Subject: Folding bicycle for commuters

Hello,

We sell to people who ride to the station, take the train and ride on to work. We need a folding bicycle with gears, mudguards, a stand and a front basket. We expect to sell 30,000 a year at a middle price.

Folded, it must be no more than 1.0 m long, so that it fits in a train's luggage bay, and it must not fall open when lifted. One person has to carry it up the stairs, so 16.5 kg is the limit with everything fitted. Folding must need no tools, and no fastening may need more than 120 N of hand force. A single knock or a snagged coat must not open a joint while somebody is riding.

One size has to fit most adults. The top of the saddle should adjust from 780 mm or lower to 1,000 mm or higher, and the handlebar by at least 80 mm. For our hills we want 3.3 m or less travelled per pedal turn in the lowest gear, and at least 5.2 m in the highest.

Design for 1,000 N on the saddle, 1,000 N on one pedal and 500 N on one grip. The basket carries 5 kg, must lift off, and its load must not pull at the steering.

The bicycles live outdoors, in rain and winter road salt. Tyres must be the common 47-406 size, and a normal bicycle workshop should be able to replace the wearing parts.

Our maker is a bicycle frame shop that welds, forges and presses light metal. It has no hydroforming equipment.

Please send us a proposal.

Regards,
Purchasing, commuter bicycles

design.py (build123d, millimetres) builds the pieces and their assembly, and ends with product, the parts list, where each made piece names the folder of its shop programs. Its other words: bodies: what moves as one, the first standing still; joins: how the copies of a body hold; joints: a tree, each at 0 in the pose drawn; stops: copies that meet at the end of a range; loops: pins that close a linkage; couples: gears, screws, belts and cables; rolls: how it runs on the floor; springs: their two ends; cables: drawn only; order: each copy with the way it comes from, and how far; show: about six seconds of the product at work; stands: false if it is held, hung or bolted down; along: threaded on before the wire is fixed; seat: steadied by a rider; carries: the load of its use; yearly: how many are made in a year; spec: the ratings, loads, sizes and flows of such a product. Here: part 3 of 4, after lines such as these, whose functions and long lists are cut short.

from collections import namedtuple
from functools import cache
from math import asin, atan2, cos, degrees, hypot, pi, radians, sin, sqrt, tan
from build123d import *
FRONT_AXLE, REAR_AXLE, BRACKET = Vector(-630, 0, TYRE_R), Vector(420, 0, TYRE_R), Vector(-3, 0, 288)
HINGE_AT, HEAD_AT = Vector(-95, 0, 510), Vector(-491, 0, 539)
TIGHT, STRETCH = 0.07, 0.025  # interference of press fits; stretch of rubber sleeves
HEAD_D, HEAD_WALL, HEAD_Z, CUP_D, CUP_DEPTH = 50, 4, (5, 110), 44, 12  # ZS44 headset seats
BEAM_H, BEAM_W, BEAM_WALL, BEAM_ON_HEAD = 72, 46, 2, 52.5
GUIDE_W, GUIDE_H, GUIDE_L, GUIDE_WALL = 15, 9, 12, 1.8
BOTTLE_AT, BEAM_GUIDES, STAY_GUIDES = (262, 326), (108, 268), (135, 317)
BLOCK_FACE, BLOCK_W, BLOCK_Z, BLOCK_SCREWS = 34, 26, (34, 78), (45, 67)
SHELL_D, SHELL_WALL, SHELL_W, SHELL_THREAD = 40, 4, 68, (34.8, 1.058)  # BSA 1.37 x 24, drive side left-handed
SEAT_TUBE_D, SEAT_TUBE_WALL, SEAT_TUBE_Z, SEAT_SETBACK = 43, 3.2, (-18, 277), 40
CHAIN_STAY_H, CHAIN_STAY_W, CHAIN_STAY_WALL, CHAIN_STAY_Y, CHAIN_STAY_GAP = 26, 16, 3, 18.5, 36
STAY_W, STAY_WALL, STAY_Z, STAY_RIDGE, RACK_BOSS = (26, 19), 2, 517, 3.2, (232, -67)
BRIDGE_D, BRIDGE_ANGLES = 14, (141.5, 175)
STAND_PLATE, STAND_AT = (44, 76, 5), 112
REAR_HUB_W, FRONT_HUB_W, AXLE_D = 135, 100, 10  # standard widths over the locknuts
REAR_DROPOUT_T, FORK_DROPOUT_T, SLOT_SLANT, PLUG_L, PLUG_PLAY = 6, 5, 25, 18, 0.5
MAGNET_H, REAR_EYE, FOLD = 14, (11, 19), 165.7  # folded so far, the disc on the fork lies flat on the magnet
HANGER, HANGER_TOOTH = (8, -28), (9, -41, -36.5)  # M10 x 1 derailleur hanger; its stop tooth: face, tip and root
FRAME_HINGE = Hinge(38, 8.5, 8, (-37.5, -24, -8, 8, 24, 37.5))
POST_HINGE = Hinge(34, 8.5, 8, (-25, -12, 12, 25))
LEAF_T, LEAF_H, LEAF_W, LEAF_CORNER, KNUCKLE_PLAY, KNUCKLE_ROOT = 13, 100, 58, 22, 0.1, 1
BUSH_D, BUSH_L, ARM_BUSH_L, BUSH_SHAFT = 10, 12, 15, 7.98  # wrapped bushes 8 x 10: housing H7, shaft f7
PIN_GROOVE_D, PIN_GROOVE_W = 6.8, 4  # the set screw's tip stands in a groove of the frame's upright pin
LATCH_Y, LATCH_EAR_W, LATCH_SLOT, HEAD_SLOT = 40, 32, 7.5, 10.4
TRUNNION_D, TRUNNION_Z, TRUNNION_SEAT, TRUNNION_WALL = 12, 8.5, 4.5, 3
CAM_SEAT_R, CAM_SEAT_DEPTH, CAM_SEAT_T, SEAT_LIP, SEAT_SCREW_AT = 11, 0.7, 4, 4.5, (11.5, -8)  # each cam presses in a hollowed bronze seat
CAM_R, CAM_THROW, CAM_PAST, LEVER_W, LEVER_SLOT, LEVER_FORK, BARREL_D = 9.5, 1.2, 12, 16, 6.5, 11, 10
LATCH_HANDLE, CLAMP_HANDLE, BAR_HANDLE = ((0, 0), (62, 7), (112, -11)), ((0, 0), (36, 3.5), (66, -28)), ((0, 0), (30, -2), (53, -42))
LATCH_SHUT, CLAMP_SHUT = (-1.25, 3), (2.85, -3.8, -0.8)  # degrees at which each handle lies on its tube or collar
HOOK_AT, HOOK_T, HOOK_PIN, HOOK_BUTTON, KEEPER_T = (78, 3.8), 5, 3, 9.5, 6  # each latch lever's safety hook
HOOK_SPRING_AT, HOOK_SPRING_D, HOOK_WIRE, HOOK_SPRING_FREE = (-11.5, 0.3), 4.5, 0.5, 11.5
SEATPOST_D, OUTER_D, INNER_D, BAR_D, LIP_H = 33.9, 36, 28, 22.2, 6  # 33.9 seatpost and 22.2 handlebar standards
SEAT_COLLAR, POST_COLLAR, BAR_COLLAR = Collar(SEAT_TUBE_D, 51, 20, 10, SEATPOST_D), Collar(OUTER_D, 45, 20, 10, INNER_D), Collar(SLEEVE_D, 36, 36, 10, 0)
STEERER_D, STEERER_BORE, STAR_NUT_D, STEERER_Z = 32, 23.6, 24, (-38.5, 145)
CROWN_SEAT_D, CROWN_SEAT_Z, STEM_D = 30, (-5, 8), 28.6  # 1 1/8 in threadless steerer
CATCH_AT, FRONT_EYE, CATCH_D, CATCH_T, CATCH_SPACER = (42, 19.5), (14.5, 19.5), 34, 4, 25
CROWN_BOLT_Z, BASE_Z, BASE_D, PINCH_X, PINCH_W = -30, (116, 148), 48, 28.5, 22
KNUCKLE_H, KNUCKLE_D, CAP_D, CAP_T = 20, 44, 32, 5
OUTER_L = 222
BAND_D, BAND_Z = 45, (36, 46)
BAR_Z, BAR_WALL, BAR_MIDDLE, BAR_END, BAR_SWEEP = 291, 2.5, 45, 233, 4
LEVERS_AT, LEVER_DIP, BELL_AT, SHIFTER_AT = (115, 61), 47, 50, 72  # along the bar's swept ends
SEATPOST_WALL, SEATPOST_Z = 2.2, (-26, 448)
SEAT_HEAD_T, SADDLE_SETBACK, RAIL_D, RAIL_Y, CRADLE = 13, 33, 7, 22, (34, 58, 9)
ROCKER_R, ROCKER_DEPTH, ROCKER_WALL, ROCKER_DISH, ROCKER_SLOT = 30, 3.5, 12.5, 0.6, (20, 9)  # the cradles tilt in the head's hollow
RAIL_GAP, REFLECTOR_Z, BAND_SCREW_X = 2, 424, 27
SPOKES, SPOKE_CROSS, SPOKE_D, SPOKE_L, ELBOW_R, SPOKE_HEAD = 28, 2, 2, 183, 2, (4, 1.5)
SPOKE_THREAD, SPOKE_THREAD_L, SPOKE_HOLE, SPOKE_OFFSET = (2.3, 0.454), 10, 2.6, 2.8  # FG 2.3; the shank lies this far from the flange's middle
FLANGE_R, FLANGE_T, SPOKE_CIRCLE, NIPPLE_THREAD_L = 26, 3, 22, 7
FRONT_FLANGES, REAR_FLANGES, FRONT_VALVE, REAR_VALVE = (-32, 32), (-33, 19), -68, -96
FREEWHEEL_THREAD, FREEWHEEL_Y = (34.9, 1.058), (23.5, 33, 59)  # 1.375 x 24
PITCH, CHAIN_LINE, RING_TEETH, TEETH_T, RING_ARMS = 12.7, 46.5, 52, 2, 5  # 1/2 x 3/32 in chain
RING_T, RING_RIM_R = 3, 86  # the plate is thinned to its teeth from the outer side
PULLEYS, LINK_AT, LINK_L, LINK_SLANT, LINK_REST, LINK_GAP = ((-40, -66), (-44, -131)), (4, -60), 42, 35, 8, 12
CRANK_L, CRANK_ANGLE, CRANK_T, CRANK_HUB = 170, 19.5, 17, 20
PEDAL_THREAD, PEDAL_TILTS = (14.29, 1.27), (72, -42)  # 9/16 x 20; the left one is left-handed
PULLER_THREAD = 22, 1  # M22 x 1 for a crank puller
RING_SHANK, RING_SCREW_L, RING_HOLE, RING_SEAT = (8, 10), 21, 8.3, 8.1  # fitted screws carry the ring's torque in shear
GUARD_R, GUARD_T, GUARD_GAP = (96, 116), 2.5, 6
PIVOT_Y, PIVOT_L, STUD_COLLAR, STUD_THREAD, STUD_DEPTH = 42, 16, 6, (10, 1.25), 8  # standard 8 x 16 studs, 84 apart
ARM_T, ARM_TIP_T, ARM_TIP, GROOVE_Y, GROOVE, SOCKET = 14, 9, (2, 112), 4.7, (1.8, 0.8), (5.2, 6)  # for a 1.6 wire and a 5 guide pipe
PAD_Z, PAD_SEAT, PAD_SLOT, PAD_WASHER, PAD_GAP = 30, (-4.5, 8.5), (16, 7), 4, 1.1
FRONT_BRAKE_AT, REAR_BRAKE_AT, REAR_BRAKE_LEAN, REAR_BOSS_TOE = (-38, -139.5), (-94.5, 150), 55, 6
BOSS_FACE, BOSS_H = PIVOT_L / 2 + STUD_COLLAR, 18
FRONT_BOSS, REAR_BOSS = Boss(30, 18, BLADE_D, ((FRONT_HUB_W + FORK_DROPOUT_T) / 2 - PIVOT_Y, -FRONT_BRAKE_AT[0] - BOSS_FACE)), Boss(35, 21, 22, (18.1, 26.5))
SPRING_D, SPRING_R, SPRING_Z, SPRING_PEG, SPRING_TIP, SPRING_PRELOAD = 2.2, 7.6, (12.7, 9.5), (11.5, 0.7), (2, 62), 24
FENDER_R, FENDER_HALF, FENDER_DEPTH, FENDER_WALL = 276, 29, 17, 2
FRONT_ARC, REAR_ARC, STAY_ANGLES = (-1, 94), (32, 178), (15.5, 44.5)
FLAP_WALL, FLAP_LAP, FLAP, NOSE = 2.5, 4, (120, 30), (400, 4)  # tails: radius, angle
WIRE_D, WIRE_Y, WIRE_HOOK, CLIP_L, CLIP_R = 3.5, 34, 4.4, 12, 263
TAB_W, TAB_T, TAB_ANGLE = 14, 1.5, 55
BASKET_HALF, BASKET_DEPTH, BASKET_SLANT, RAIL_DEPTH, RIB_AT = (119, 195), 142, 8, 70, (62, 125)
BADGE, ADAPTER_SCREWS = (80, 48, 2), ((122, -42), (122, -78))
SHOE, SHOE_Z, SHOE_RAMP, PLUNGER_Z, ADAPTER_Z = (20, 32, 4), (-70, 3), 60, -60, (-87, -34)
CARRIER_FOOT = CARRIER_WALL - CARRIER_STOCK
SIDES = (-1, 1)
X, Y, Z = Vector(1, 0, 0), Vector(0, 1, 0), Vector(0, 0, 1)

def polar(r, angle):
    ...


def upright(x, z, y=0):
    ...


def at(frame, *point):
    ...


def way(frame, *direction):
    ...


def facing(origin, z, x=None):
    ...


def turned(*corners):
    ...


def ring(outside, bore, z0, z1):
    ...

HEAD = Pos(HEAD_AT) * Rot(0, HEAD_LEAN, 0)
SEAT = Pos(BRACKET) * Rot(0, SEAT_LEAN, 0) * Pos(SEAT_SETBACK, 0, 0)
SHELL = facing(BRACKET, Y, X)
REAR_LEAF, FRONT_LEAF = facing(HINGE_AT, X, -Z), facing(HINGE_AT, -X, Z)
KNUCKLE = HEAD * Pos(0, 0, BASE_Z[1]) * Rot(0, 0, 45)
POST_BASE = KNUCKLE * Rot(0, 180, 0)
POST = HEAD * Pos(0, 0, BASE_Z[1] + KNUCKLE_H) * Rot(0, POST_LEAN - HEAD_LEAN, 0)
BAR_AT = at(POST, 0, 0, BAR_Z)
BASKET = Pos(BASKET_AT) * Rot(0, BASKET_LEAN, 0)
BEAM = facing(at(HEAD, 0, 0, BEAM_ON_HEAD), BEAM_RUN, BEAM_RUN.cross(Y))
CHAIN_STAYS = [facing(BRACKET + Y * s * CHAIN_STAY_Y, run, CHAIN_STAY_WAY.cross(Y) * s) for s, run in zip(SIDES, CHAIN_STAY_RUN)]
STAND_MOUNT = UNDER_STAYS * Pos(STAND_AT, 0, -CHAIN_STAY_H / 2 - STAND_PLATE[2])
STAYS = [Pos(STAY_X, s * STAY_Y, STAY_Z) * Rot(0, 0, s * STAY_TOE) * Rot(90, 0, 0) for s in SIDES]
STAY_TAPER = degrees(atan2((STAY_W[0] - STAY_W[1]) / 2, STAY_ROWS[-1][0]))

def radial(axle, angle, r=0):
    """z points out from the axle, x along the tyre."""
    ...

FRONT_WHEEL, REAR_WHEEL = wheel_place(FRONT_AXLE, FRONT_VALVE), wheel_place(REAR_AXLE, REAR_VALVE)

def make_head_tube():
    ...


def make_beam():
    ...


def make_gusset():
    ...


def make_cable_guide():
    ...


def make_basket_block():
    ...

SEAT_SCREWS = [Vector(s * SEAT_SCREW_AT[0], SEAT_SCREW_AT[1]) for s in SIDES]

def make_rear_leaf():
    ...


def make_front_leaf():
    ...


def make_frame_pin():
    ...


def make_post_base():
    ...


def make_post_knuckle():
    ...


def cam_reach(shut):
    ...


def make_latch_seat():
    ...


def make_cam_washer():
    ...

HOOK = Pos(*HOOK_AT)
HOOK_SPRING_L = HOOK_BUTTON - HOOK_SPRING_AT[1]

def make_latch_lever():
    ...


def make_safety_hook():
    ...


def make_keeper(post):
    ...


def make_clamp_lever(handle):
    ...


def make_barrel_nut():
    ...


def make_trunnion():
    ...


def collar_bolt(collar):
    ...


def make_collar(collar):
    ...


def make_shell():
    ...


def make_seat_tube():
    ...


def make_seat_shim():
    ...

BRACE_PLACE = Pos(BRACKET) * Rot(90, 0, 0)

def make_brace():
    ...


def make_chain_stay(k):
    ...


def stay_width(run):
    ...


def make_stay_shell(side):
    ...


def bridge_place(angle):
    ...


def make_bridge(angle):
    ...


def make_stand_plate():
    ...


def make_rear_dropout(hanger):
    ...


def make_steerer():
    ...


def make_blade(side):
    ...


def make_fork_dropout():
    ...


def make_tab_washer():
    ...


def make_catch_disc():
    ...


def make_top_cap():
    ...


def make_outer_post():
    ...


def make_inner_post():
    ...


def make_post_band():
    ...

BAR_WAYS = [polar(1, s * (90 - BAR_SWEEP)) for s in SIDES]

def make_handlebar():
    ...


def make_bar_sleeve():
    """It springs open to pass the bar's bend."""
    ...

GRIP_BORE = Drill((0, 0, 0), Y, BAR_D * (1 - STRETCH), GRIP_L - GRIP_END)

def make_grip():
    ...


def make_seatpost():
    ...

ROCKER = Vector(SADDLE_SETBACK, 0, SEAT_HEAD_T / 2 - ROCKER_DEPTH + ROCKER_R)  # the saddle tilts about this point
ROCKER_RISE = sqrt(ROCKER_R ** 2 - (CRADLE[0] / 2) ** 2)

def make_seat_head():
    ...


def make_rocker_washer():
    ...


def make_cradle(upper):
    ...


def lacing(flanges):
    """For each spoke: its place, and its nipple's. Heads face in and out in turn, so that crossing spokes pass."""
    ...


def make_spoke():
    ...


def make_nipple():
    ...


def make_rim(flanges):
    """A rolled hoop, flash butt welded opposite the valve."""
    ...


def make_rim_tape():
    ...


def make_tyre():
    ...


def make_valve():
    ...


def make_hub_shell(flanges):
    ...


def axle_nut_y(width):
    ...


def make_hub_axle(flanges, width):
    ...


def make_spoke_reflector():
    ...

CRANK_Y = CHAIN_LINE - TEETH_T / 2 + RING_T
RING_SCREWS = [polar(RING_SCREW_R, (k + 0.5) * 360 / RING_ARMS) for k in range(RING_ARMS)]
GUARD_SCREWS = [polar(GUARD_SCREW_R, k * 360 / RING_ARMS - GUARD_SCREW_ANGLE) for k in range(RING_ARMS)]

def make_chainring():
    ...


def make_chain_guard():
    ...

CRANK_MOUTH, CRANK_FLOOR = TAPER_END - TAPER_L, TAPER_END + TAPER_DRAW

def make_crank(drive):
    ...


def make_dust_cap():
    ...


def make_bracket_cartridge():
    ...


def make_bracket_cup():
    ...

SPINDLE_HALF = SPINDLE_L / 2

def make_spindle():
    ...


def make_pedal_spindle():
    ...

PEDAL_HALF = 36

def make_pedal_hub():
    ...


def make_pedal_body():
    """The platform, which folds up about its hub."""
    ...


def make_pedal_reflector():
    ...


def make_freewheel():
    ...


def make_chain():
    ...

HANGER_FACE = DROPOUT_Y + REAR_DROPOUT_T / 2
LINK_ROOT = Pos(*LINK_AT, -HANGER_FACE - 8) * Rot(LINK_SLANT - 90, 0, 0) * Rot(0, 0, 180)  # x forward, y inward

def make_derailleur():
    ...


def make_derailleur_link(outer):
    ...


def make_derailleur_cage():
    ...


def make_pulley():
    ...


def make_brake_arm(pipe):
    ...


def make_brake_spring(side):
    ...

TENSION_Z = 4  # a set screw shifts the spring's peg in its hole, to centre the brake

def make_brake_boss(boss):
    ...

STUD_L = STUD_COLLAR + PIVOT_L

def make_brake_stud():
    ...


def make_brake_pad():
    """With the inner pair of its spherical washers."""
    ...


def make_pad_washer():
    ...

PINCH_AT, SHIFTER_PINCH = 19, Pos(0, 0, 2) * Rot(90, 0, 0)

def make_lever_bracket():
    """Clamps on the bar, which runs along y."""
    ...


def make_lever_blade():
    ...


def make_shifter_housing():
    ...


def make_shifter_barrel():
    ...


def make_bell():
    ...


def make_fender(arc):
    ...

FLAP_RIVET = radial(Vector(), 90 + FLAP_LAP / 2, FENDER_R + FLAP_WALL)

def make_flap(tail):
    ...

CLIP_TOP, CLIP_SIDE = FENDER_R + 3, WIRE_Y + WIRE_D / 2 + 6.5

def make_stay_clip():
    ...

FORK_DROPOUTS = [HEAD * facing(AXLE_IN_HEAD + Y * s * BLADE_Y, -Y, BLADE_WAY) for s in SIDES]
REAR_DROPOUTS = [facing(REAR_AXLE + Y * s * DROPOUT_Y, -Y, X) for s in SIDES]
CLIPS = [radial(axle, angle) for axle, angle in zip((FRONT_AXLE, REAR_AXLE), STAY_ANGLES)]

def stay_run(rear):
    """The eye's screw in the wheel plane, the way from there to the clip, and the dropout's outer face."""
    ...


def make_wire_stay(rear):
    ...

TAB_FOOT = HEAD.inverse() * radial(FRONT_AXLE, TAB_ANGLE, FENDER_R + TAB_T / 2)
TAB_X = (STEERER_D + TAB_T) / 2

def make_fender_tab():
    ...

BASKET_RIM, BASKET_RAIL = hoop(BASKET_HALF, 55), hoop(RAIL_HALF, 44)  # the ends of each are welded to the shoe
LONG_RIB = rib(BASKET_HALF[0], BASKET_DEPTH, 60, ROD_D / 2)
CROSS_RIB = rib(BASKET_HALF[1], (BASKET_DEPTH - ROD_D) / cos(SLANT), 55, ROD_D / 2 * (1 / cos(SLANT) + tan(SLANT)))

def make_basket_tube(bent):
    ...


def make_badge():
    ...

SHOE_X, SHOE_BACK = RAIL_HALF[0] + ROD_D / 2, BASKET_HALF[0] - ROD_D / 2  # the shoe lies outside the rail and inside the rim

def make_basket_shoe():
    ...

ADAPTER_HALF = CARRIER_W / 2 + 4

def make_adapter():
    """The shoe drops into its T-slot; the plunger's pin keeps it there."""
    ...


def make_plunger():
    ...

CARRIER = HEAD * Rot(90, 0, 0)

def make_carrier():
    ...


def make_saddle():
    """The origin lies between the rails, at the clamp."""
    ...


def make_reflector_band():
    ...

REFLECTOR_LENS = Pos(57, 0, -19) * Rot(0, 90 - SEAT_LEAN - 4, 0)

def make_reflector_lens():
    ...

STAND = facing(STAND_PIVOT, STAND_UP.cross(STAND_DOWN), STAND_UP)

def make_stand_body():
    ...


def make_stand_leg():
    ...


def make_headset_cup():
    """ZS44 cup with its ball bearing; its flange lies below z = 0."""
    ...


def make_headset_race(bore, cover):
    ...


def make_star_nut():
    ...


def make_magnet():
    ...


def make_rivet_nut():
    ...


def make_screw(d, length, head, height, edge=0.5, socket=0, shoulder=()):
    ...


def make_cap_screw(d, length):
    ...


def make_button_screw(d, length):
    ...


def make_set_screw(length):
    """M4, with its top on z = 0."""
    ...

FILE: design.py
def make_bush(length):
    return ring(BUSH_D, BUSH_SHAFT + 0.04, -length / 2, length / 2)


def make_sunk_screw(length):
    return turned((0, -length), (2.5, -length), (2.5, -3.1), (5.6, 0), (1.6, 0), (1.6, -2), (0, -2))


def make_nut(d, flats, height):
    with BuildPart() as nut:
        with BuildSketch():
            RegularPolygon(flats / 2, 6, major_radius=False)
            Circle(d / 2, mode=Mode.SUBTRACT)
        extrude(amount=height)
    return nut.part


def make_rivet(grip):
    return turned((0, 2.4), (3.5, 2.4, 2.3), (3.5, 0), (2, 0), (2, -grip), (3.5, -grip), (3.5, -grip - 2.4, 2.3), (0, -grip - 2.4))


def make_dowel(d, length):
    return ring(d, 0, 0, length)


# ---------------------------------------------------------------- places of the copies
def on(frame, point, z, x=None):
    return frame * facing(Vector(point), z, x)


def across(point, y, side):
    """On a face that looks outboard, y from the wheel plane."""
    return facing(upright(point.X, point.Z, side * y), Y * side)


LATCH_LEAVES = (REAR_LEAF, POST_BASE)
TRUNNIONS = [on(place, (0, LATCH_Y, TRUNNION_Z), X, Z) for place in LATCH_LEAVES]
LATCH_SCREWS = [place * Pos(0, LATCH_Y, TRUNNION_Z + TRUNNION_SEAT) for place in LATCH_LEAVES]

LATCH_LEVERS = [on(place, (0, LATCH_Y, -LEAF_T - cam_reach(shut)), X, -Z) * Rot(0, 0, shut) for place, shut in zip(LATCH_LEAVES, LATCH_SHUT)]
LATCH_SEATS = [place * Pos(0, LATCH_Y, LEAF_T) for place in (FRONT_LEAF, KNUCKLE)]
SEAT_SCREW_PLACES = [seat * Pos(p + Z * CAM_SEAT_T) for seat in LATCH_SEATS for p in SEAT_SCREWS]
HOOKS = [lever * HOOK for lever in LATCH_LEVERS]
HOOK_SPRINGS = [on(hook, HOOK_SPRING_AT, Y) for hook in HOOKS]
KEEPERS = [hook * Pos(0, 0, -KEEPER_T / 2) for hook in HOOKS]
CLAMPS = [(SEAT * Pos(0, 0, SEAT_TUBE_Z[1] + LIP_H - SEAT_COLLAR.height / 2), SEAT_COLLAR),
          (POST * Pos(0, 0, OUTER_L + LIP_H - POST_COLLAR.height / 2) * Rot(0, 0, -90), POST_COLLAR),
          (on(POST, (0, 0, BAR_Z), -Y, X), BAR_COLLAR)]
CLAMP_SIDES = [(place * Rot(turn, 0, 0), c) for (place, c), turn in zip(CLAMPS, (0, 180, 0))]  # the lever lies on +y
CLAMP_SCREWS = [on(place, (collar_bolt(c), -c.ear, 0), -Y) for place, c in CLAMP_SIDES]
CAM_WASHERS = [on(place, (collar_bolt(c), c.ear, 0), Y, Z) for place, c in CLAMP_SIDES]
CLAMP_LEVERS = [on(place, (collar_bolt(c), c.ear + cam_reach(shut), 0), -Z, -X) * Rot(0, 0, shut) for (place, c), shut in zip(CLAMP_SIDES, CLAMP_SHUT)]
BARRELS = [lever * Rot(0, 0, turn) for lever, turn in zip(LATCH_LEVERS + CLAMP_LEVERS, [-a for a in LATCH_SHUT] + [90 - a for a in CLAMP_SHUT])]

GUIDES = [*[BEAM * Pos(-(BEAM_H + GUIDE_H) / 2, 0, z) * Rot(0, 0, 90) for z in BEAM_GUIDES],
          *[CHAIN_STAYS[1] * Pos((CHAIN_STAY_H + GUIDE_H) / 2, 0, z) * Rot(0, 0, 90) for z in STAY_GUIDES]]
RIVET_NUTS = [*[on(BEAM, (BEAM_H / 2, 0, z), X) for z in BOTTLE_AT],
              *[on(stay, (*RACK_BOSS, -s * stay_width(RACK_BOSS[0]) / 2), X * tan(radians(STAY_TAPER)) - Z * s) for s, stay in zip(SIDES, STAYS)]]

BRAKES = [HEAD * Pos(upright(*FRONT_BRAKE_AT)), Pos(REAR_AXLE + upright(*REAR_BRAKE_AT)) * Rot(0, -REAR_BRAKE_LEAN, 0) * Rot(0, 0, 180)]
ARMS = [on(brake, Y * s * PIVOT_Y, X * s, Y * s) for brake in BRAKES for s in SIDES]
BOSSES = [on(brake, (BOSS_FACE, s * PIVOT_Y, 0), X, Y * s) * Rot(0, 0, s * toe) for brake, toe in zip(BRAKES, (0, REAR_BOSS_TOE)) for s in SIDES]
PIVOTS = [boss * Rot(180, 0, 0) for boss in BOSSES]
TENSION_SCREWS = [on(boss, (SPRING_PEG[0], at(boss.inverse() * arm, *SPRING_PEG, 0).Y + s * (SPRING_D / 2 + 8), TENSION_Z), Y * s) for boss, arm, s in zip(BOSSES, ARMS, SIDES * 2)]
PAD_WASHERS = [on(arm, (PAD_SEAT[1], PAD_Z, 0), X) for arm in ARMS]
PAD_POINTS = [(at(arm, PAD_SEAT[0], PAD_Z, 0), way(arm, 1, 0, 0), axle) for arm, axle in zip(ARMS, (FRONT_AXLE, FRONT_AXLE, REAR_AXLE, REAR_AXLE))]
PADS = [facing(point, out, (point - axle).cross(out)) for point, out, axle in PAD_POINTS]
ANCHORS = [arm * Pos(*ARM_TIP, ARM_TIP_T / 2) for arm in ARMS[::2]]

BAR_ENDS = [facing(BAR_AT + Y * s * BAR_MIDDLE, Z * s, along.cross(Z * s)) for s, along in zip(SIDES, BAR_WAYS)]  # y outboard, x to the rear
GRIPS = [end * Pos(0, BAR_END - GRIP_BORE.depth, 0) for end in BAR_ENDS]
LEVERS = [end * Pos(0, y, 0) * Rot(0, 180 - s * LEVER_DIP, 0) for s, end, y in zip(SIDES, BAR_ENDS, LEVERS_AT)]
SHIFTER = on(BAR_ENDS[1], Y * SHIFTER_AT, Y, upright(-1, -0.2))
PINCH_SCREWS = [place * Pos(-PINCH_AT, 0, 6) for place in (*LEVERS, SHIFTER * SHIFTER_PINCH)]
BELL = BAR_ENDS[0] * Pos(0, BELL_AT, 0) * Rot(180, 0, 0)

SEAT_HEAD = Pos(at(SEAT, 0, 0, SEATPOST_Z[1]) + Z * SEAT_HEAD_T / 2)
SADDLE = SEAT_HEAD * Pos(ROCKER + Z * (CRADLE[2] + RAIL_GAP - ROCKER_RISE))
ROCKER_WASHER = on(SEAT_HEAD, ROCKER - Z * (ROCKER_R + ROCKER_WALL + CAM_SEAT_T - ROCKER_DISH), Z, Y)
REFLECTOR = SEAT * Pos(0, 0, REFLECTOR_Z)

CRANK_WAY = upright(*tuple(polar(1, -CRANK_ANGLE))[:2])
CRANKS = [facing(BRACKET + Y * s * (CRANK_Y + CRANK_HUB), Y * s, -CRANK_WAY * s) for s in SIDES]
CHAINRING = CRANKS[1] * Pos(0, 0, -CRANK_HUB - RING_T)
PEDALS = [facing(at(crank, CRANK_L, 0, CRANK_T / 2), Y * s, upright(*tuple(polar(1, tilt))[:2])) for s, crank, tilt in zip(SIDES, CRANKS, PEDAL_TILTS)]
SIDE_VIEW = Rot(90, 0, 0)
GEARS = Pos(REAR_AXLE) * SIDE_VIEW
LINKS = [GEARS * LINK_ROOT * Pos(0, s * LINK_GAP / 2, 0) * Rot(0, 0, -LINK_REST) for s in SIDES]
PULLEY_PLACES = [GEARS * Pos(*p, -CHAIN_LINE) for p in PULLEYS]

WHEELS = [(FRONT_WHEEL, FRONT_FLANGES, FRONT_HUB_W), (REAR_WHEEL, REAR_FLANGES, REAR_HUB_W)]
LACED = [(wheel * spoke, wheel * nipple) for wheel, flanges, _ in WHEELS for spoke, nipple in lacing(flanges)]
AXLE_WASHERS = [*[on(dropout, -Z * s * FORK_DROPOUT_T / 2, -Z * s, polar(1, 45)) for s, dropout in zip(SIDES, FORK_DROPOUTS)],
                *[across(REAR_AXLE, axle_nut_y(REAR_HUB_W), s) for s in SIDES]]
REFLECTOR_SPOKE = SPOKES + 12
SPOKE_REFLECTOR = LACED[REFLECTOR_SPOKE][0] * Pos(150, 0, 0) * Rot(180, 0, 0)

FENDERS = [radial(axle, sum(arc) / 2) for axle, arc in ((FRONT_AXLE, FRONT_ARC), (REAR_AXLE, REAR_ARC))]
FLAPS = [radial(FRONT_AXLE, FRONT_ARC[0]), radial(REAR_AXLE, REAR_ARC[0]), radial(FRONT_AXLE, FRONT_ARC[1]) * Rot(0, 0, 180)]
WIRE_STAYS = [facing(eye + Y * s * (face + WIRE_D / 2), Y * s, run) for eye, run, face in map(stay_run, (0, 1)) for s in SIDES]
CLIP_SCREWS = [on(clip, (0, s * CLIP_SIDE, CLIP_R), Y * s) for clip in CLIPS for s in SIDES]
BRIDGE_SCREWS = [radial(REAR_AXLE, angle, FENDER_R - FENDER_WALL - 0.04) * Rot(180, 0, 0) for angle in BRIDGE_ANGLES]
CATCH = on(FORK_DROPOUTS[0], (CATCH_AT[0], -CATCH_AT[1], FORK_DROPOUT_T / 2), Z)
FOLD_AXIS = Pos(HINGE_AT - Y * FRAME_HINGE.offset)
MAGNET = FOLD_AXIS * Rot(0, 0, FOLD) * FOLD_AXIS.inverse() * on(CATCH, Z * (2 * CATCH_SPACER + CATCH_T + MAGNET_H), -Z)
MAGNET_PAD = REAR_DROPOUTS[0].inverse() * MAGNET
CROSS_RIBS = [BASKET * Pos(s * RIB_AT[0], 0, 0) * Rot(0, s * BASKET_SLANT, 0) * Rot(0, 0, 90) for s in SIDES]
ADAPTER_SCREW_PLACES = [on(BASKET, (x, s * ADAPTER_HALF, z), Y * s) for s in SIDES for x, z in ADAPTER_SCREWS]
PLUNGER = on(BASKET, (SHOE_BACK, 0, PLUNGER_Z), X)

if __name__ == "__main__":
    assembly = Compound(children=[
        SHELL * make_shell(),  # Bracket shell-1
        SEAT * make_seat_tube(),  # Seat tube-1
        SEAT * Pos(0, 0, SEAT_TUBE_Z[1]) * make_seat_shim(),  # Seat shim-1
        BRACE_PLACE * make_brace(),  # Brace-1
        REAR_LEAF * make_rear_leaf(),  # Rear hinge plate-1
        CHAIN_STAYS[0] * make_chain_stay(0),  # Chain stay-1
        CHAIN_STAYS[1] * make_chain_stay(1),  # Drive chain stay-1
        *[p * make_stay_shell(1) for p in STAYS],  # Left stay shell
        *[p * make_stay_shell(-1) for p in STAYS],  # Right stay shell
        REAR_DROPOUTS[0] * make_rear_dropout(False),  # Left dropout-1
        REAR_DROPOUTS[1] * make_rear_dropout(True),  # Right dropout-1
        bridge_place(BRIDGE_ANGLES[0]) * make_bridge(BRIDGE_ANGLES[0]),  # Seat stay bridge-1
        bridge_place(BRIDGE_ANGLES[1]) * make_bridge(BRIDGE_ANGLES[1]),  # Chain stay bridge-1
        STAND_MOUNT * make_stand_plate(),  # Stand plate-1
        *[p * make_brake_boss(REAR_BOSS) for p in BOSSES[2:]],  # Rear brake boss
        *[p * make_cable_guide() for p in GUIDES],  # Cable guide
        HEAD * make_head_tube(),  # Head tube-1
        BEAM * make_beam(),  # Beam-1
        BEAM * make_gusset(),  # Gusset-1
        HEAD * make_basket_block(),  # Basket block-1
        FRONT_LEAF * make_front_leaf(),  # Front hinge plate-1
        *[p * make_rivet_nut() for p in RIVET_NUTS],  # Rivet nut
        *[p * Pos(0, 0, 1) * make_cap_screw(5, 12) for p in RIVET_NUTS],  # Boss screw
        *[on(FRONT_LEAF, (x + 2 + BUSH_L / 2, -FRAME_HINGE.offset, 0), X) * make_bush(BUSH_L) for x in FRAME_HINGE.ends[1:-1:2]],  # Hinge bush
        on(REAR_LEAF, -Y * FRAME_HINGE.offset, X) * make_frame_pin(),  # Frame hinge pin-1
        on(REAR_LEAF, -Y * (FRAME_HINGE.offset + PIN_GROOVE_D / 2 + 5), -Y) * make_set_screw(5),  # Hinge pin screw-1
        on(POST_BASE, (POST_HINGE.ends[0], -POST_HINGE.offset, 0), X) * make_dowel(8, 50),  # Post hinge pin-1
        *[p * make_trunnion() for p in TRUNNIONS],  # Trunnion
        *[p * make_cap_screw(6, 45) for p in LATCH_SCREWS],  # Latch screw
        *[p * make_latch_lever() for p in LATCH_LEVERS],  # Latch lever
        *[p * make_latch_seat() for p in LATCH_SEATS],  # Latch seat
        *[p * make_button_screw(3, 10) for p in SEAT_SCREW_PLACES],  # Seat screw
        *[p * Pos(0, 0, -HOOK_T / 2) * make_safety_hook() for p in HOOKS],  # Safety hook
        *[p * Pos(0, 0, -LEVER_W / 2) * make_dowel(HOOK_PIN, LEVER_W) for p in HOOKS],  # Hook pin
        *[p * ring(HOOK_SPRING_D, HOOK_SPRING_D - 2 * HOOK_WIRE, 0, HOOK_SPRING_L) for p in HOOK_SPRINGS],  # Hook spring
        KEEPERS[0] * make_keeper(False),  # Beam keeper-1
        KEEPERS[1] * make_keeper(True),  # Post keeper-1
        *[p * make_barrel_nut() for p in BARRELS],  # Barrel nut
        *[p * Pos(0, 0, LEVER_W / 2) * make_set_screw(5) for p in BARRELS],  # Lock screw
        *[p * make_cam_washer() for p in CAM_WASHERS],  # Cam washer
        *[p * make_clamp_lever(CLAMP_HANDLE) for p in CLAMP_LEVERS[:2]],  # Clamp lever
        CLAMP_LEVERS[2] * make_clamp_lever(BAR_HANDLE),  # Bar lever-1
        *[p * make_button_screw(6, 40) for p in CLAMP_SCREWS],  # Clamp screw
        CLAMPS[0][0] * make_collar(SEAT_COLLAR),  # Seat clamp-1
        CLAMPS[1][0] * make_collar(POST_COLLAR),  # Height clamp-1
        CLAMPS[2][0] * make_collar(BAR_COLLAR),  # Bar clamp-1
        HEAD * make_steerer(),  # Steerer-1
        HEAD * make_blade(-1),  # Left blade-1
        HEAD * make_blade(1),  # Right blade-1
        *[p * make_fork_dropout() for p in FORK_DROPOUTS],  # Fork dropout
        *[p * make_brake_boss(FRONT_BOSS) for p in BOSSES[:2]],  # Front brake boss
        HEAD * Pos(0, 0, HEAD_Z[0]) * make_headset_cup(),  # Lower cup-1
        HEAD * Pos(0, 0, HEAD_Z[0]) * make_headset_race(CROWN_SEAT_D - TIGHT, 5),  # Crown race-1
        on(HEAD, Z * HEAD_Z[1], -Z) * make_headset_cup(),  # Upper cup-1
        on(HEAD, Z * HEAD_Z[1], -Z) * make_headset_race(STEM_D + 0.02, 1),  # Upper race-1
        HEAD * Pos(0, 0, STEERER_Z[1] - 10) * make_star_nut(),  # Star nut-1
        KNUCKLE * make_top_cap(),  # Top cap-1
        KNUCKLE * Pos(0, 0, CAP_T) * make_button_screw(6, 30),  # Top screw-1
        POST_BASE * make_post_base(),  # Post base-1
        on(POST_BASE, (PINCH_X, PINCH_W / 2 - 1, LEAF_T / 2), Y) * make_cap_screw(6, 20),  # Pinch screw-1
        KNUCKLE * make_post_knuckle(),  # Post knuckle-1
        POST * make_outer_post(),  # Outer post-1
        POST * Pos(0, 0, sum(BAND_Z) / 2) * make_post_band(),  # Post band-1
        POST * make_inner_post(),  # Inner post-1
        Pos(BAR_AT) * make_handlebar(),  # Handlebar-1
        CLAMPS[2][0] * make_bar_sleeve(),  # Bar sleeve-1
        *[p * make_grip() for p in GRIPS],  # Grip
        *[p * make_lever_bracket() for p in LEVERS],  # Lever bracket

        *[p * make_lever_blade() for p in LEVERS],  # Brake lever
        SHIFTER * make_shifter_housing(),  # Shifter housing-1
        SHIFTER * make_shifter_barrel(),  # Shifter barrel-1
        *[p * make_button_screw(4, 12) for p in PINCH_SCREWS],  # Control screw
        BELL * make_bell(),  # Bell-1
        SEAT * make_seatpost(),  # Seatpost-1
        SEAT_HEAD * make_seat_head(),  # Seatpost head-1
        SADDLE * Pos(0, 0, -CRADLE[2] - RAIL_GAP) * make_cradle(False),  # Lower cradle-1
        on(SADDLE, Z * (CRADLE[2] + RAIL_GAP), -Z, X) * make_cradle(True),  # Upper cradle-1
        ROCKER_WASHER * make_rocker_washer(),  # Rocker washer-1
        ROCKER_WASHER * Rot(180, 0, 0) * make_cap_screw(8, 45),  # Saddle screw-1
        SADDLE * make_saddle(),  # Saddle-1
        REFLECTOR * make_reflector_band(),  # Reflector band-1
        on(REFLECTOR, (BAND_SCREW_X, -6, 0), -Y) * make_button_screw(4, 12),  # Band screw-1
        REFLECTOR * REFLECTOR_LENS * make_reflector_lens(),  # Rear reflector-1
        FRONT_WHEEL * make_rim(FRONT_FLANGES),  # Front rim-1
        REAR_WHEEL * make_rim(REAR_FLANGES),  # Rear rim-1
        FRONT_WHEEL * make_hub_shell(FRONT_FLANGES),  # Front hub-1
        REAR_WHEEL * make_hub_shell(REAR_FLANGES),  # Rear hub-1
        FRONT_WHEEL * make_hub_axle(FRONT_FLANGES, FRONT_HUB_W),  # Front axle-1
        REAR_WHEEL * make_hub_axle(REAR_FLANGES, REAR_HUB_W),  # Rear axle-1
        *[p * make_spoke() for p, _ in LACED],  # Spoke
        *[p * make_nipple() for _, p in LACED],  # Nipple
        *[p * make_rim_tape() for p, *_ in WHEELS],  # Rim tape
        *[p * make_tyre() for p, *_ in WHEELS],  # Tyre
        *[on(p, (0, 0, 0), X) * make_valve() for p, *_ in WHEELS],  # Valve
        *[p * make_tab_washer() for p in AXLE_WASHERS[:2]],  # Tab washer
        *[p * ring(20, 10.5, 0, 2) for p in AXLE_WASHERS[2:]],  # Axle washer
        *[p * Pos(0, 0, 2) * make_nut(10, 16, 8.4) for p in AXLE_WASHERS],  # Axle nut
        SPOKE_REFLECTOR * make_spoke_reflector(),  # Spoke reflector-1
        REAR_WHEEL * make_freewheel(),  # Freewheel-1
        SHELL * make_bracket_cartridge(),  # Bracket cartridge-1
        SHELL * make_bracket_cup(),  # Bracket cup-1
        facing(BRACKET, Y, CRANK_WAY) * make_spindle(),  # Spindle-1
        CRANKS[0] * make_crank(False),  # Left crank-1
        CRANKS[1] * make_crank(True),  # Right crank-1
        *[p * Pos(0, 0, CRANK_FLOOR) * make_screw(8, 15, 18, 7, socket=8) for p in CRANKS],  # Crank bolt
        *[p * Pos(0, 0, CRANK_T / 2 + 1) * make_dust_cap() for p in CRANKS],  # Dust cap
        CHAINRING * make_chainring(),  # Chainring-1
        *[on(CHAINRING, p, -Z) * make_screw(6, RING_SCREW_L, 13, 5.5, socket=4, shoulder=RING_SHANK) for p in RING_SCREWS],  # Chainring screw
        CHAINRING * Pos(0, 0, TEETH_T + GUARD_GAP) * make_chain_guard(),  # Chain guard-1
        *[on(CHAINRING, p, -Z) * make_screw(3.5, 9.5, 6.9, 2.6, 1.5) for p in GUARD_SCREWS],  # Guard screw
        *[p * make_pedal_spindle() for p in PEDALS],  # Pedal spindle
        *[p * make_pedal_hub() for p in PEDALS],  # Pedal hub
        *[p * make_pedal_body() for p in PEDALS],  # Pedal
        *[on(p, (s * PEDAL_HALF, 0, 66), X * s, Y) * make_pedal_reflector() for p in PEDALS for s in SIDES],  # Pedal reflector
        Pos(Y * CHAIN_LINE) * SIDE_VIEW * make_chain(),  # Chain-1
        GEARS * make_derailleur(),  # Derailleur-1
        LINKS[0] * make_derailleur_link(True),  # Anchor link-1
        LINKS[1] * make_derailleur_link(False),  # Derailleur link-1
        GEARS * make_derailleur_cage(),  # Derailleur cage-1
        *[p * make_pulley() for p in PULLEY_PLACES],  # Derailleur pulley
        on(GEARS, (*HANGER, -HANGER_FACE - 10), -Z) * make_screw(10, 16, 16, 5, socket=5),  # Derailleur bolt-1
        *[p * make_brake_arm(False) for p in ARMS[::2]],  # Brake arm
        *[p * make_brake_arm(True) for p in ARMS[1::2]],  # Pipe arm
        *[p * make_bush(ARM_BUSH_L) for p in ARMS],  # Arm bush
        *[p * make_brake_spring(-1) for p in ARMS[::2]],  # Anchor arm spring
        *[p * make_brake_spring(1) for p in ARMS[1::2]],  # Pipe arm spring
        *[p * make_set_screw(8) for p in TENSION_SCREWS],  # Tension screw
        *[p * make_brake_stud() for p in PIVOTS],  # Brake pivot
        *[p * Pos(0, 0, STUD_L) * ring(12, 6.4, 0, 1.6) for p in PIVOTS],  # Pivot washer
        *[p * Pos(0, 0, STUD_L + 1.6) * make_button_screw(6, 12) for p in PIVOTS],  # Pivot screw
        *[p * make_brake_pad() for p in PADS],  # Brake pad
        *[p * make_pad_washer() for p in PAD_WASHERS],  # Pad washer
        *[p * Pos(0, 0, PAD_WASHER) * make_nut(6, 10, 5.2) for p in PAD_WASHERS],  # Pad nut
        *[p * ring(12, 6.4, 0, 1.6) for p in ANCHORS],  # Anchor washer
        *[p * Pos(0, 0, 1.6) * make_button_screw(6, 10) for p in ANCHORS],  # Anchor screw
        FENDERS[0] * make_fender(FRONT_ARC),  # Front fender-1
        FENDERS[1] * make_fender(REAR_ARC),  # Rear fender-1
        *[p * make_flap(FLAP) for p in FLAPS[:2]],  # Mud flap
        FLAPS[2] * make_flap(NOSE),  # Fender nose-1
        *[p * FLAP_RIVET * make_rivet(FLAP_WALL + FENDER_WALL) for p in FLAPS],  # Flap rivet
        *[p * make_stay_clip() for p in CLIPS],  # Stay clip
        *[p * Pos(0, 0, CLIP_TOP) * make_rivet(5) for p in CLIPS],  # Clip rivet
        *[p * make_screw(2.2, 6.5, 4.2, 1.8, 0.8) for p in CLIP_SCREWS],  # Clip screw
        *[p * make_wire_stay(0) for p in WIRE_STAYS[:2]],  # Front wire stay
        *[p * make_wire_stay(1) for p in WIRE_STAYS[2:]],  # Rear wire stay
        *[p * Pos(0, 0, WIRE_D / 2) * ring(10, 5.3, 0, 1) for p in WIRE_STAYS],  # Stay washer
        *[p * Pos(0, 0, WIRE_D / 2 + 1) * make_button_screw(5, 10) for p in WIRE_STAYS],  # Stay screw
        *[p * make_button_screw(5, 12) for p in BRIDGE_SCREWS],  # Bridge screw
        HEAD * make_fender_tab(),  # Fender tab-1
        HEAD * TAB_FOOT * Pos(0, 0, TAB_T / 2) * make_rivet(TAB_T + FENDER_WALL),  # Tab rivet-1
        on(HEAD, (-STEERER_D / 2, 0, CROWN_BOLT_Z), -X) * make_button_screw(6, 40),  # Crown screw-1
        on(HEAD, (TAB_X + TAB_T / 2, 0, CROWN_BOLT_Z), X) * make_nut(6, 10, 5.2),  # Crown nut-1
        STAND_MOUNT * make_stand_body(),  # Stand body-1
        STAND * make_stand_leg(),  # Stand leg-1
        STAND_MOUNT * Pos(0, 0, STAND_PLATE[2]) * make_cap_screw(10, 20),  # Stand screw-1
        *[p * ring(10, 5.3, 0, CATCH_SPACER) for p in (CATCH, MAGNET)],  # Catch spacer
        CATCH * Pos(0, 0, CATCH_SPACER) * make_catch_disc(),  # Catch disc-1
        CATCH * Pos(0, 0, CATCH_SPACER + CATCH_T) * make_sunk_screw(35),  # Catch screw-1
        MAGNET * Pos(0, 0, CATCH_SPACER) * make_magnet(),  # Magnet-1
        MAGNET * Pos(0, 0, CATCH_SPACER + MAGNET_H) * make_sunk_screw(45),  # Magnet screw-1
        BASKET * make_basket_tube(BASKET_RIM),  # Basket rim-1
        BASKET * Pos(0, 0, -RAIL_DEPTH) * make_basket_tube(BASKET_RAIL),  # Basket rail-1
        *[BASKET * Pos(0, s * RIB_AT[1], 0) * make_basket_tube(LONG_RIB) for s in SIDES],  # Long rib
        *[p * make_basket_tube(CROSS_RIB) for p in CROSS_RIBS],  # Cross rib
        on(BASKET, (-SHOE_X, 0, -RAIL_DEPTH), -X, Y) * make_badge(),  # Basket badge-1
        BASKET * Pos(SHOE_BACK, 0, 0) * make_basket_shoe(),  # Basket shoe-1
        BASKET * make_adapter(),  # Basket adapter-1
        PLUNGER * make_plunger(),  # Release knob-1
        *[p * make_button_screw(4, 12) for p in ADAPTER_SCREW_PLACES],  # Adapter screw
        CARRIER * make_carrier(),  # Basket carrier-1
        *[on(HEAD, (-BLOCK_FACE - CARRIER_FOOT, 0, z), -X) * make_button_screw(6, 14) for z in BLOCK_SCREWS],  # Carrier screw
    ])


# ---------------------------------------------------------------- product
ALLOY, STEEL, PAINT, BLACK, PLASTIC, RUBBER = "aluminium 6061-T6", "mild steel S235", "#24252a paint", "#17171a paint", "#19191b plastic", "#242426 plastic"
MADE = {
    (ALLOY, PAINT): ["Bracket shell", "Seat tube", "Brace", "Rear hinge plate", "Chain stay", "Drive chain stay", "Left dropout", "Right dropout", "Seat stay bridge", "Chain stay bridge",
                     "Stand plate", "Rear brake boss", "Cable guide", "Head tube", "Beam", "Gusset", "Basket block", "Front hinge plate", "Post knuckle",
                     "Outer post", "Basket rim", "Basket rail", "Long rib", "Cross rib", "Basket badge", "Basket shoe", "Beam keeper", "Post keeper"],
    ("aluminium 6061-T4", PAINT): ["Left stay shell", "Right stay shell"],
    (ALLOY, "black anodised"): ["Latch lever", "Clamp lever", "Bar lever", "Seat clamp", "Height clamp", "Bar clamp", "Brake arm", "Post base", "Inner post", "Handlebar",
                                "Seatpost", "Seatpost head", "Left crank", "Right crank", "Pipe arm", "Bar sleeve", "Seat shim"],
    (ALLOY, "aluminium"): ["Front rim", "Rear rim"],
    ("aluminium A380", PAINT): ["Basket carrier"],
    ("structural steel S355", PAINT): ["Steerer", "Left blade", "Right blade", "Fork dropout", "Front brake boss"],
    ("alloy steel 42CrMo4", BLACK): ["Lower cradle", "Upper cradle"],
    ("alloy steel 42CrMo4", "zinc steel"): ["Barrel nut", "Trunnion"],
    ("stainless steel 420", "stainless steel"): ["Frame hinge pin"],
    ("sintered bronze", "blackened bronze"): ["Latch seat", "Cam washer"],
    ("sintered stainless steel", "stainless steel"): ["Safety hook", "Rocker washer"],
    ("steel C45", BLACK): ["Chainring"],
    (STEEL, BLACK): ["Fender tab"],
    (STEEL, "zinc steel"): ["Catch disc", "Top cap"],
    ("stainless steel 304", "stainless steel"): ["Spoke", "Front wire stay", "Rear wire stay", "Hook spring"],
    ("stainless spring steel 301", "stainless steel"): ["Anchor arm spring", "Pipe arm spring"],
    ("PP", PLASTIC): ["Front fender", "Rear fender", "Chain guard"],
    ("PA6", PLASTIC): ["Stay clip"],
    ("rubber EPDM", RUBBER): ["Mud flap", "Fender nose", "Grip", "Post band"],
}
STANDARD = {  # machine screws and nuts go in with medium threadlocker, but for the cams' screws
    "Boss screw": "ISO4762 M5x12", "Pinch screw": "ISO4762 M6x20", "Saddle screw": "ISO4762 M8x45", "Stand screw": "ISO4762 M10x20",
    "Clamp screw": "ISO7380 M6x40", "Top screw": "ISO7380 M6x30", "Pivot screw": "ISO7380 M6x12", "Anchor screw": "ISO7380 M6x10",
    "Stay screw": "ISO7380 M5x10", "Bridge screw": "ISO7380 M5x12", "Crown screw": "ISO7380 M6x40", "Adapter screw": "ISO7380 M4x12",
    "Band screw": "ISO7380 M4x12", "Control screw": "ISO7380 M4x12", "Seat screw": "ISO7380 M3x10", "Hinge pin screw": "ISO4026 M4x5", "Tension screw": "ISO4026 M4x8",
    "Carrier screw": "ISO7380 M6x14", "Catch screw": "ISO10642 M5x35", "Magnet screw": "ISO10642 M5x45", "Guard screw": "TAPPING 3.5x9.5",
    "Clip screw": "TAPPING 2.2x6.5", "Hook pin": "ISO2338 3x16", "Post hinge pin": "ISO2338 8x50", "Latch screw": "ISO4762 M6x45", "Anchor washer": "ISO7089 M6",
    "Axle washer": "ISO7089 M10", "Pivot washer": "ISO7089 M6", "Stay washer": "ISO7089 M5", "Axle nut": "ISO4032 M10x1", "Pad nut": "ISO4032 M6", "Crown nut": "ISO4032 M6",
    "Flap rivet": "RIVET 4x4.5", "Clip rivet": "RIVET 4x5", "Tab rivet": "RIVET 4x3.5",
}


def thread(male, d, pitch, start, end, axis=Z):
    return {"male": male, "d": d, "pitch": pitch, "from": axis * start, "to": axis * end}


def unit(name, material, finish, grams, *threads):
    return {"bought": name, "material": material, "finish": finish, "grams": grams, "threads": threads}


def pinch_thread(place=Pos()):
    return {"male": False, "d": 4, "pitch": 0.7, "from": at(place, -PINCH_AT, 0, -1), "to": at(place, -PINCH_AT, 0, -6)}


def axle_threads(width):
    return [thread(True, AXLE_D, 1, s * (axle_nut_y(width) + 13), s * width / 2) for s in SIDES]


LOWER_SET, UPPER_SET, CARTRIDGE = "headset bearing ZS44/30", "headset bearing ZS44/28.6", "bottom bracket BSA 68 x 118, JIS square taper"
FRONT_HUB, REAR_HUB, TYRE = "front hub 100 mm, 28 holes, ball bearings", "rear hub 135 mm, 28 holes, ball bearings", "tyre 47-406 with inner tube"
PEDAL, DERAILLEUR, LEVER = "folding pedal 9/16 in with bearings, catch and reflectors", "rear derailleur, 7-speed, with return spring", "V-brake lever with return spring"
TWIST, KICKSTAND, ADAPTER, LAMP = "twist shifter, 7 detents", "centre stand with spring detent", "basket adapter with sprung plunger", "rear reflector with band"
UNITS = {
    "Rivet nut": unit("blind rivet nut M5, flat head, steel", "steel", "zinc steel", 2, thread(False, 5, 0.8, -6.5, -12)),
    "Hinge bush": unit("PTFE-lined wrapped bush, bore 8, housing 10, 12 long", "bronze", "brass", 3),
    "Arm bush": unit("PTFE-lined wrapped bush, bore 8, housing 10, 15 long", "bronze", "brass", 3),
    "Lock screw": unit("set screw with brass tip M4 x 5", "steel", "blackened steel", 0.3, thread(True, 4, 0.7, -4.2, 0)),
    "Lower cup": unit(LOWER_SET, "steel", BLACK, 35), "Crown race": unit(LOWER_SET, "steel", BLACK, 20),
    "Upper cup": unit(UPPER_SET, "steel", BLACK, 35), "Upper race": unit(UPPER_SET, "steel", BLACK, 15),
    "Star nut": unit("star nut M6", "steel", "zinc steel", 8, thread(False, 6, 1, 0, -12)),
    "Lever bracket": unit(LEVER, "aluminium", BLACK, 45, pinch_thread()), "Brake lever": unit(LEVER, "aluminium", BLACK, 35),
    "Shifter housing": unit(TWIST, "PA6", PLASTIC, 50, pinch_thread(SHIFTER_PINCH)), "Shifter barrel": unit(TWIST, "PA6", RUBBER, 30),
    "Bell": unit("bicycle bell with 22.2 clamp", "aluminium", BLACK, 25),
    "Saddle": unit("saddle with 7 mm steel rails", "steel", "#2a2c2f plastic", 520),

    "Reflector band": unit(LAMP, "PA6", PLASTIC, 14, {"male": False, "d": 4, "pitch": 0.7, "from": [BAND_SCREW_X, 1, 0], "to": [BAND_SCREW_X, 6, 0]}),
    "Rear reflector": unit(LAMP, "acrylic", "#c81e2d plastic", 12),
    "Front hub": unit(FRONT_HUB, "aluminium", BLACK, 90), "Front axle": unit(FRONT_HUB, "alloy steel 42CrMo4", "blackened steel", 100, *axle_threads(FRONT_HUB_W)),
    "Rear hub": unit(REAR_HUB, "aluminium", BLACK, 130, thread(True, *FREEWHEEL_THREAD, FREEWHEEL_Y[1], FREEWHEEL_Y[0])),
    "Rear axle": unit(REAR_HUB, "alloy steel 42CrMo4", "blackened steel", 150, *axle_threads(REAR_HUB_W)),
    "Nipple": unit("spoke nipple FG 2.3", "brass", "nickel", 1, thread(False, *SPOKE_THREAD, -NIPPLE_THREAD_L, 2.4)),
    "Rim tape": unit("self-adhesive rim tape, 16 mm", "PVC", "yellow plastic", 14),
    "Tab washer": unit("hooked safety washer for a 10 mm front axle", "steel", "zinc steel", 4),
    "Tyre": unit(TYRE, "rubber", RUBBER, 600), "Valve": unit("Schrader valve stem of the inner tube", "brass", "nickel", 8),
    "Spoke reflector": unit("spoke reflector with clip", "PC", "white plastic", 14),
    "Freewheel": unit("screw-on freewheel, 7 sprockets, 14 to 28 teeth", "steel", "blackened steel", 450, thread(False, *FREEWHEEL_THREAD, FREEWHEEL_Y[0], FREEWHEEL_Y[1] + 1)),
    "Bracket cartridge": unit(CARTRIDGE, "steel", "blackened steel", 110, thread(True, *SHELL_THREAD, SHELL_W / 2 - 14, SHELL_W / 2)),  # left-handed
    "Bracket cup": unit("bottom bracket cup BSA, left", "aluminium", BLACK, 25, thread(True, *SHELL_THREAD, 14 - SHELL_W / 2, -SHELL_W / 2)),
    "Spindle": unit(CARTRIDGE, "alloy steel 42CrMo4", "blackened steel", 170, *[thread(False, 8, 1, s * SPINDLE_HALF, s * (SPINDLE_HALF - 18)) for s in SIDES]),
    "Crank bolt": unit("crank bolt M8x1 x 15", "steel", "blackened steel", 14, thread(True, 8, 1, 0, -15)),
    "Chainring screw": unit("fitted screw M6 with an 8 x 10 shank, 12.9", "steel", "blackened steel", 11, thread(True, 6, 1, -RING_SHANK[1], -RING_SCREW_L)),
    "Dust cap": unit("crank dust cap M22x1", "PP", PLASTIC, 2, thread(True, *PULLER_THREAD, 0, -5)),
    "Pedal spindle": unit(PEDAL, "alloy steel 42CrMo4", "steel", 60, thread(True, *PEDAL_THREAD, 0, -12)),  # the left one is left-handed
    "Pedal hub": unit(PEDAL, "aluminium", BLACK, 45), "Pedal": unit(PEDAL, "PA6-GF30", PLASTIC, 90), "Pedal reflector": unit(PEDAL, "acrylic", "#e8a013 plastic", 2),
    "Chain": unit("bicycle chain 1/2 x 3/32 in", "steel", "#46453f paint", 290),
    "Derailleur": unit(DERAILLEUR, "steel", BLACK, 90), "Derailleur bolt": unit(DERAILLEUR, "steel", "blackened steel", 15, thread(True, 10, 1, -8, -16)),
    "Anchor link": unit(DERAILLEUR, "steel", BLACK, 26), "Derailleur link": unit(DERAILLEUR, "steel", BLACK, 22),
    "Derailleur cage": unit(DERAILLEUR, "steel", BLACK, 120), "Derailleur pulley": unit(DERAILLEUR, "PA6", PLASTIC, 6),
    "Brake pivot": unit("V-brake stud 8 x 16, M10x1.25, tapped M6", "steel", "zinc steel", 14, thread(True, *STUD_THREAD, 0, -STUD_DEPTH), thread(False, 6, 1, STUD_L, STUD_L - 13)),
    "Brake pad": unit("V-brake pad with M6 post", "steel", RUBBER, 15, thread(True, 6, 1, 4, 24)), "Pad washer": unit("pair of spherical washers for a V-brake pad", "steel", "zinc steel", 2),
    "Stand body": unit(KICKSTAND, "aluminium", BLACK, 110, thread(False, 10, 1.5, 0, -17)), "Stand leg": unit(KICKSTAND, "aluminium", PAINT, 110),
    "Catch spacer": unit("spacer sleeve 5.3 x 10 x 25", "aluminium", BLACK, 2),
    "Magnet": unit("countersunk pot magnet 27 mm", "steel", "nickel", 35),
    "Basket adapter": unit(ADAPTER, "PA6-GF30", PLASTIC, 45), "Release knob": unit(ADAPTER, "steel", "#d4232b plastic", 10),
}
pieces = {name: {"folder": name.lower().replace(" ", "_"), "material": material, "finish": finish} for (material, finish), names in MADE.items() for name in names}
pieces |= {name: {"bought": size} for name, size in STANDARD.items()} | UNITS
for name in ("Spoke", "Anchor arm spring", "Pipe arm spring"):
    pieces[name]["flexible"] = True
for name in ("Axle nut", "Axle washer"):
    pieces[name]["finish"] = "blackened steel"
for name in ("Boss screw", "Stay screw", "Adapter screw", "Magnet screw", "Catch screw", "Clip screw", "Anchor screw"):
    pieces[name]["finish"] = "stainless steel"


def copies(*names):
    """Pin stands for Pin-1, Pin 2 for Pin-2, and Pin 2:4 for Pin-2 to Pin-4."""
    found = []
    for name in names:
        piece, _, numbers = name.rpartition(" ") if name[-1].isdigit() else (name, "", "1")
        first, _, last = numbers.partition(":")
        found += [f"{piece}-{k}" for k in range(int(first), int(last or first) + 1)]
    return found


def joined(how, *pairs):
    return [[a, b, how] for one, *others in pairs for a in copies(one) for b in copies(*others)]


def put(names, direction=None, travel=40, **more):
    names = [names] if isinstance(names, str) else names
    step = {"put": [n if n[0] == "@" else c for n in names for c in copies(n)]} | more
    return step | {"from": direction, "travel": travel} if direction else step


def up(place, sign=1):
    return way(place, 0, 0, sign)


def each(piece, places, travel=40, first=1):
    return [put(f"{piece} {k}", up(place), travel) for k, place in enumerate(places, first)]


def group(name, *steps):
    return {"group": name, "steps": steps}


def hinge(name, parent, place, span=None, **more):
    return {"name": name, "type": "hinge", "on": parent, "moves": name, "at": place.position, "axis": up(place)} | ({"range": span} if span else {}) | more


def slide(name, parent, place, span, **more):
    return hinge(name, parent, place, span, type="slide", **more)


def wheel_copies(k, side):
    spokes = f"{k * SPOKES + 1}:{(k + 1) * SPOKES}"
    return [f"{side} rim", f"{side} hub", f"Rim tape {k + 1}", f"Tyre {k + 1}", f"Valve {k + 1}", f"Spoke {spokes}", f"Nipple {spokes}"]


bodies = {
    "frame": [],
    "fold": ["Head tube", "Beam", "Gusset", "Basket block", "Front hinge plate", "Cable guide 1:2", "Rivet nut 1:2", "Boss screw 1:2", "Hinge bush 1:2", "Lower cup",
             "Upper cup", "Basket carrier", "Carrier screw 1:2", "Basket adapter", "Adapter screw 1:4", "Latch seat 1", "Seat screw 1:2", "Beam keeper"],
    "steer": ["Steerer", "Left blade", "Right blade", "Fork dropout 1:2", "Front brake boss 1:2", "Crown race", "Upper race", "Star nut", "Top cap", "Top screw", "Post base",
              "Pinch screw", "Post hinge pin", "Front axle", "Tab washer 1:2", "Axle nut 1:2", "Brake pivot 1:2", "Pivot washer 1:2", "Pivot screw 1:2", "Tension screw 1:2",
              "Anchor arm spring", "Pipe arm spring",
              "Front fender", "Mud flap", "Fender nose", "Flap rivet 1", "Flap rivet 3", "Stay clip", "Clip rivet", "Clip screw 1:2", "Front wire stay 1:2", "Stay screw 1:2", "Stay washer 1:2",
              "Fender tab", "Tab rivet", "Crown screw", "Crown nut", "Catch spacer", "Catch disc", "Catch screw"],
    "post fold": ["Post knuckle", "Outer post", "Post band", "Height clamp", "Clamp screw 2", "Barrel nut 4", "Lock screw 4", "Cam washer 2", "Latch seat 2", "Seat screw 3:4", "Post keeper"],
    "bar height": ["Inner post", "Bar clamp", "Clamp screw 3", "Barrel nut 5", "Lock screw 5", "Cam washer 3"],
    "bar roll": ["Handlebar", "Bar sleeve", "Grip 1:2", "Lever bracket 1:2", "Shifter housing", "Control screw 1:3", "Bell"],
    "saddle height": ["Seatpost", "Seatpost head", "Reflector band", "Band screw", "Rear reflector"],
    "saddle tilt": ["Lower cradle", "Upper cradle", "Rocker washer", "Saddle screw", "Saddle"],
    "frame bolt": ["Trunnion 1", "Latch screw 1", "Barrel nut 1", "Lock screw 1"], "post bolt": ["Trunnion 2", "Latch screw 2", "Barrel nut 2", "Lock screw 2"],
    "frame latch": ["Latch lever 1", "Hook pin 1", "Hook spring 1"], "post latch": ["Latch lever 2", "Hook pin 2", "Hook spring 2"],
    "frame hook": ["Safety hook 1"], "post hook": ["Safety hook 2"],
    "seat lever": ["Clamp lever 1"], "height lever": ["Clamp lever 2"], "bar lever": ["Bar lever"],
    "front wheel": wheel_copies(0, "Front"), "rear wheel": [*wheel_copies(1, "Rear"), "Freewheel", "Spoke reflector"],  # the freewheel's pawls slip when coasting
    "crank": ["Spindle", "Left crank", "Right crank", "Crank bolt 1:2", "Dust cap 1:2", "Chainring", "Chainring screw 1:5", "Chain guard", "Guard screw 1:5", "Pedal spindle 1:2"],
    "left pedal": ["Pedal hub 1"], "right pedal": ["Pedal hub 2"], "left platform": ["Pedal 1", "Pedal reflector 1:2"], "right platform": ["Pedal 2", "Pedal reflector 3:4"],
    "outer link": ["Anchor link"], "inner link": ["Derailleur link"], "cage": ["Derailleur cage"], "guide pulley": ["Derailleur pulley 1"], "tension pulley": ["Derailleur pulley 2"],
    "front brake": ["Brake lever 1"], "rear brake": ["Brake lever 2"], "shifter": ["Shifter barrel"],
    "stand": ["Stand leg"], "release": ["Release knob"],
    "basket": ["Basket rim", "Basket rail", "Long rib 1:2", "Cross rib 1:2", "Basket badge", "Basket shoe"],
}
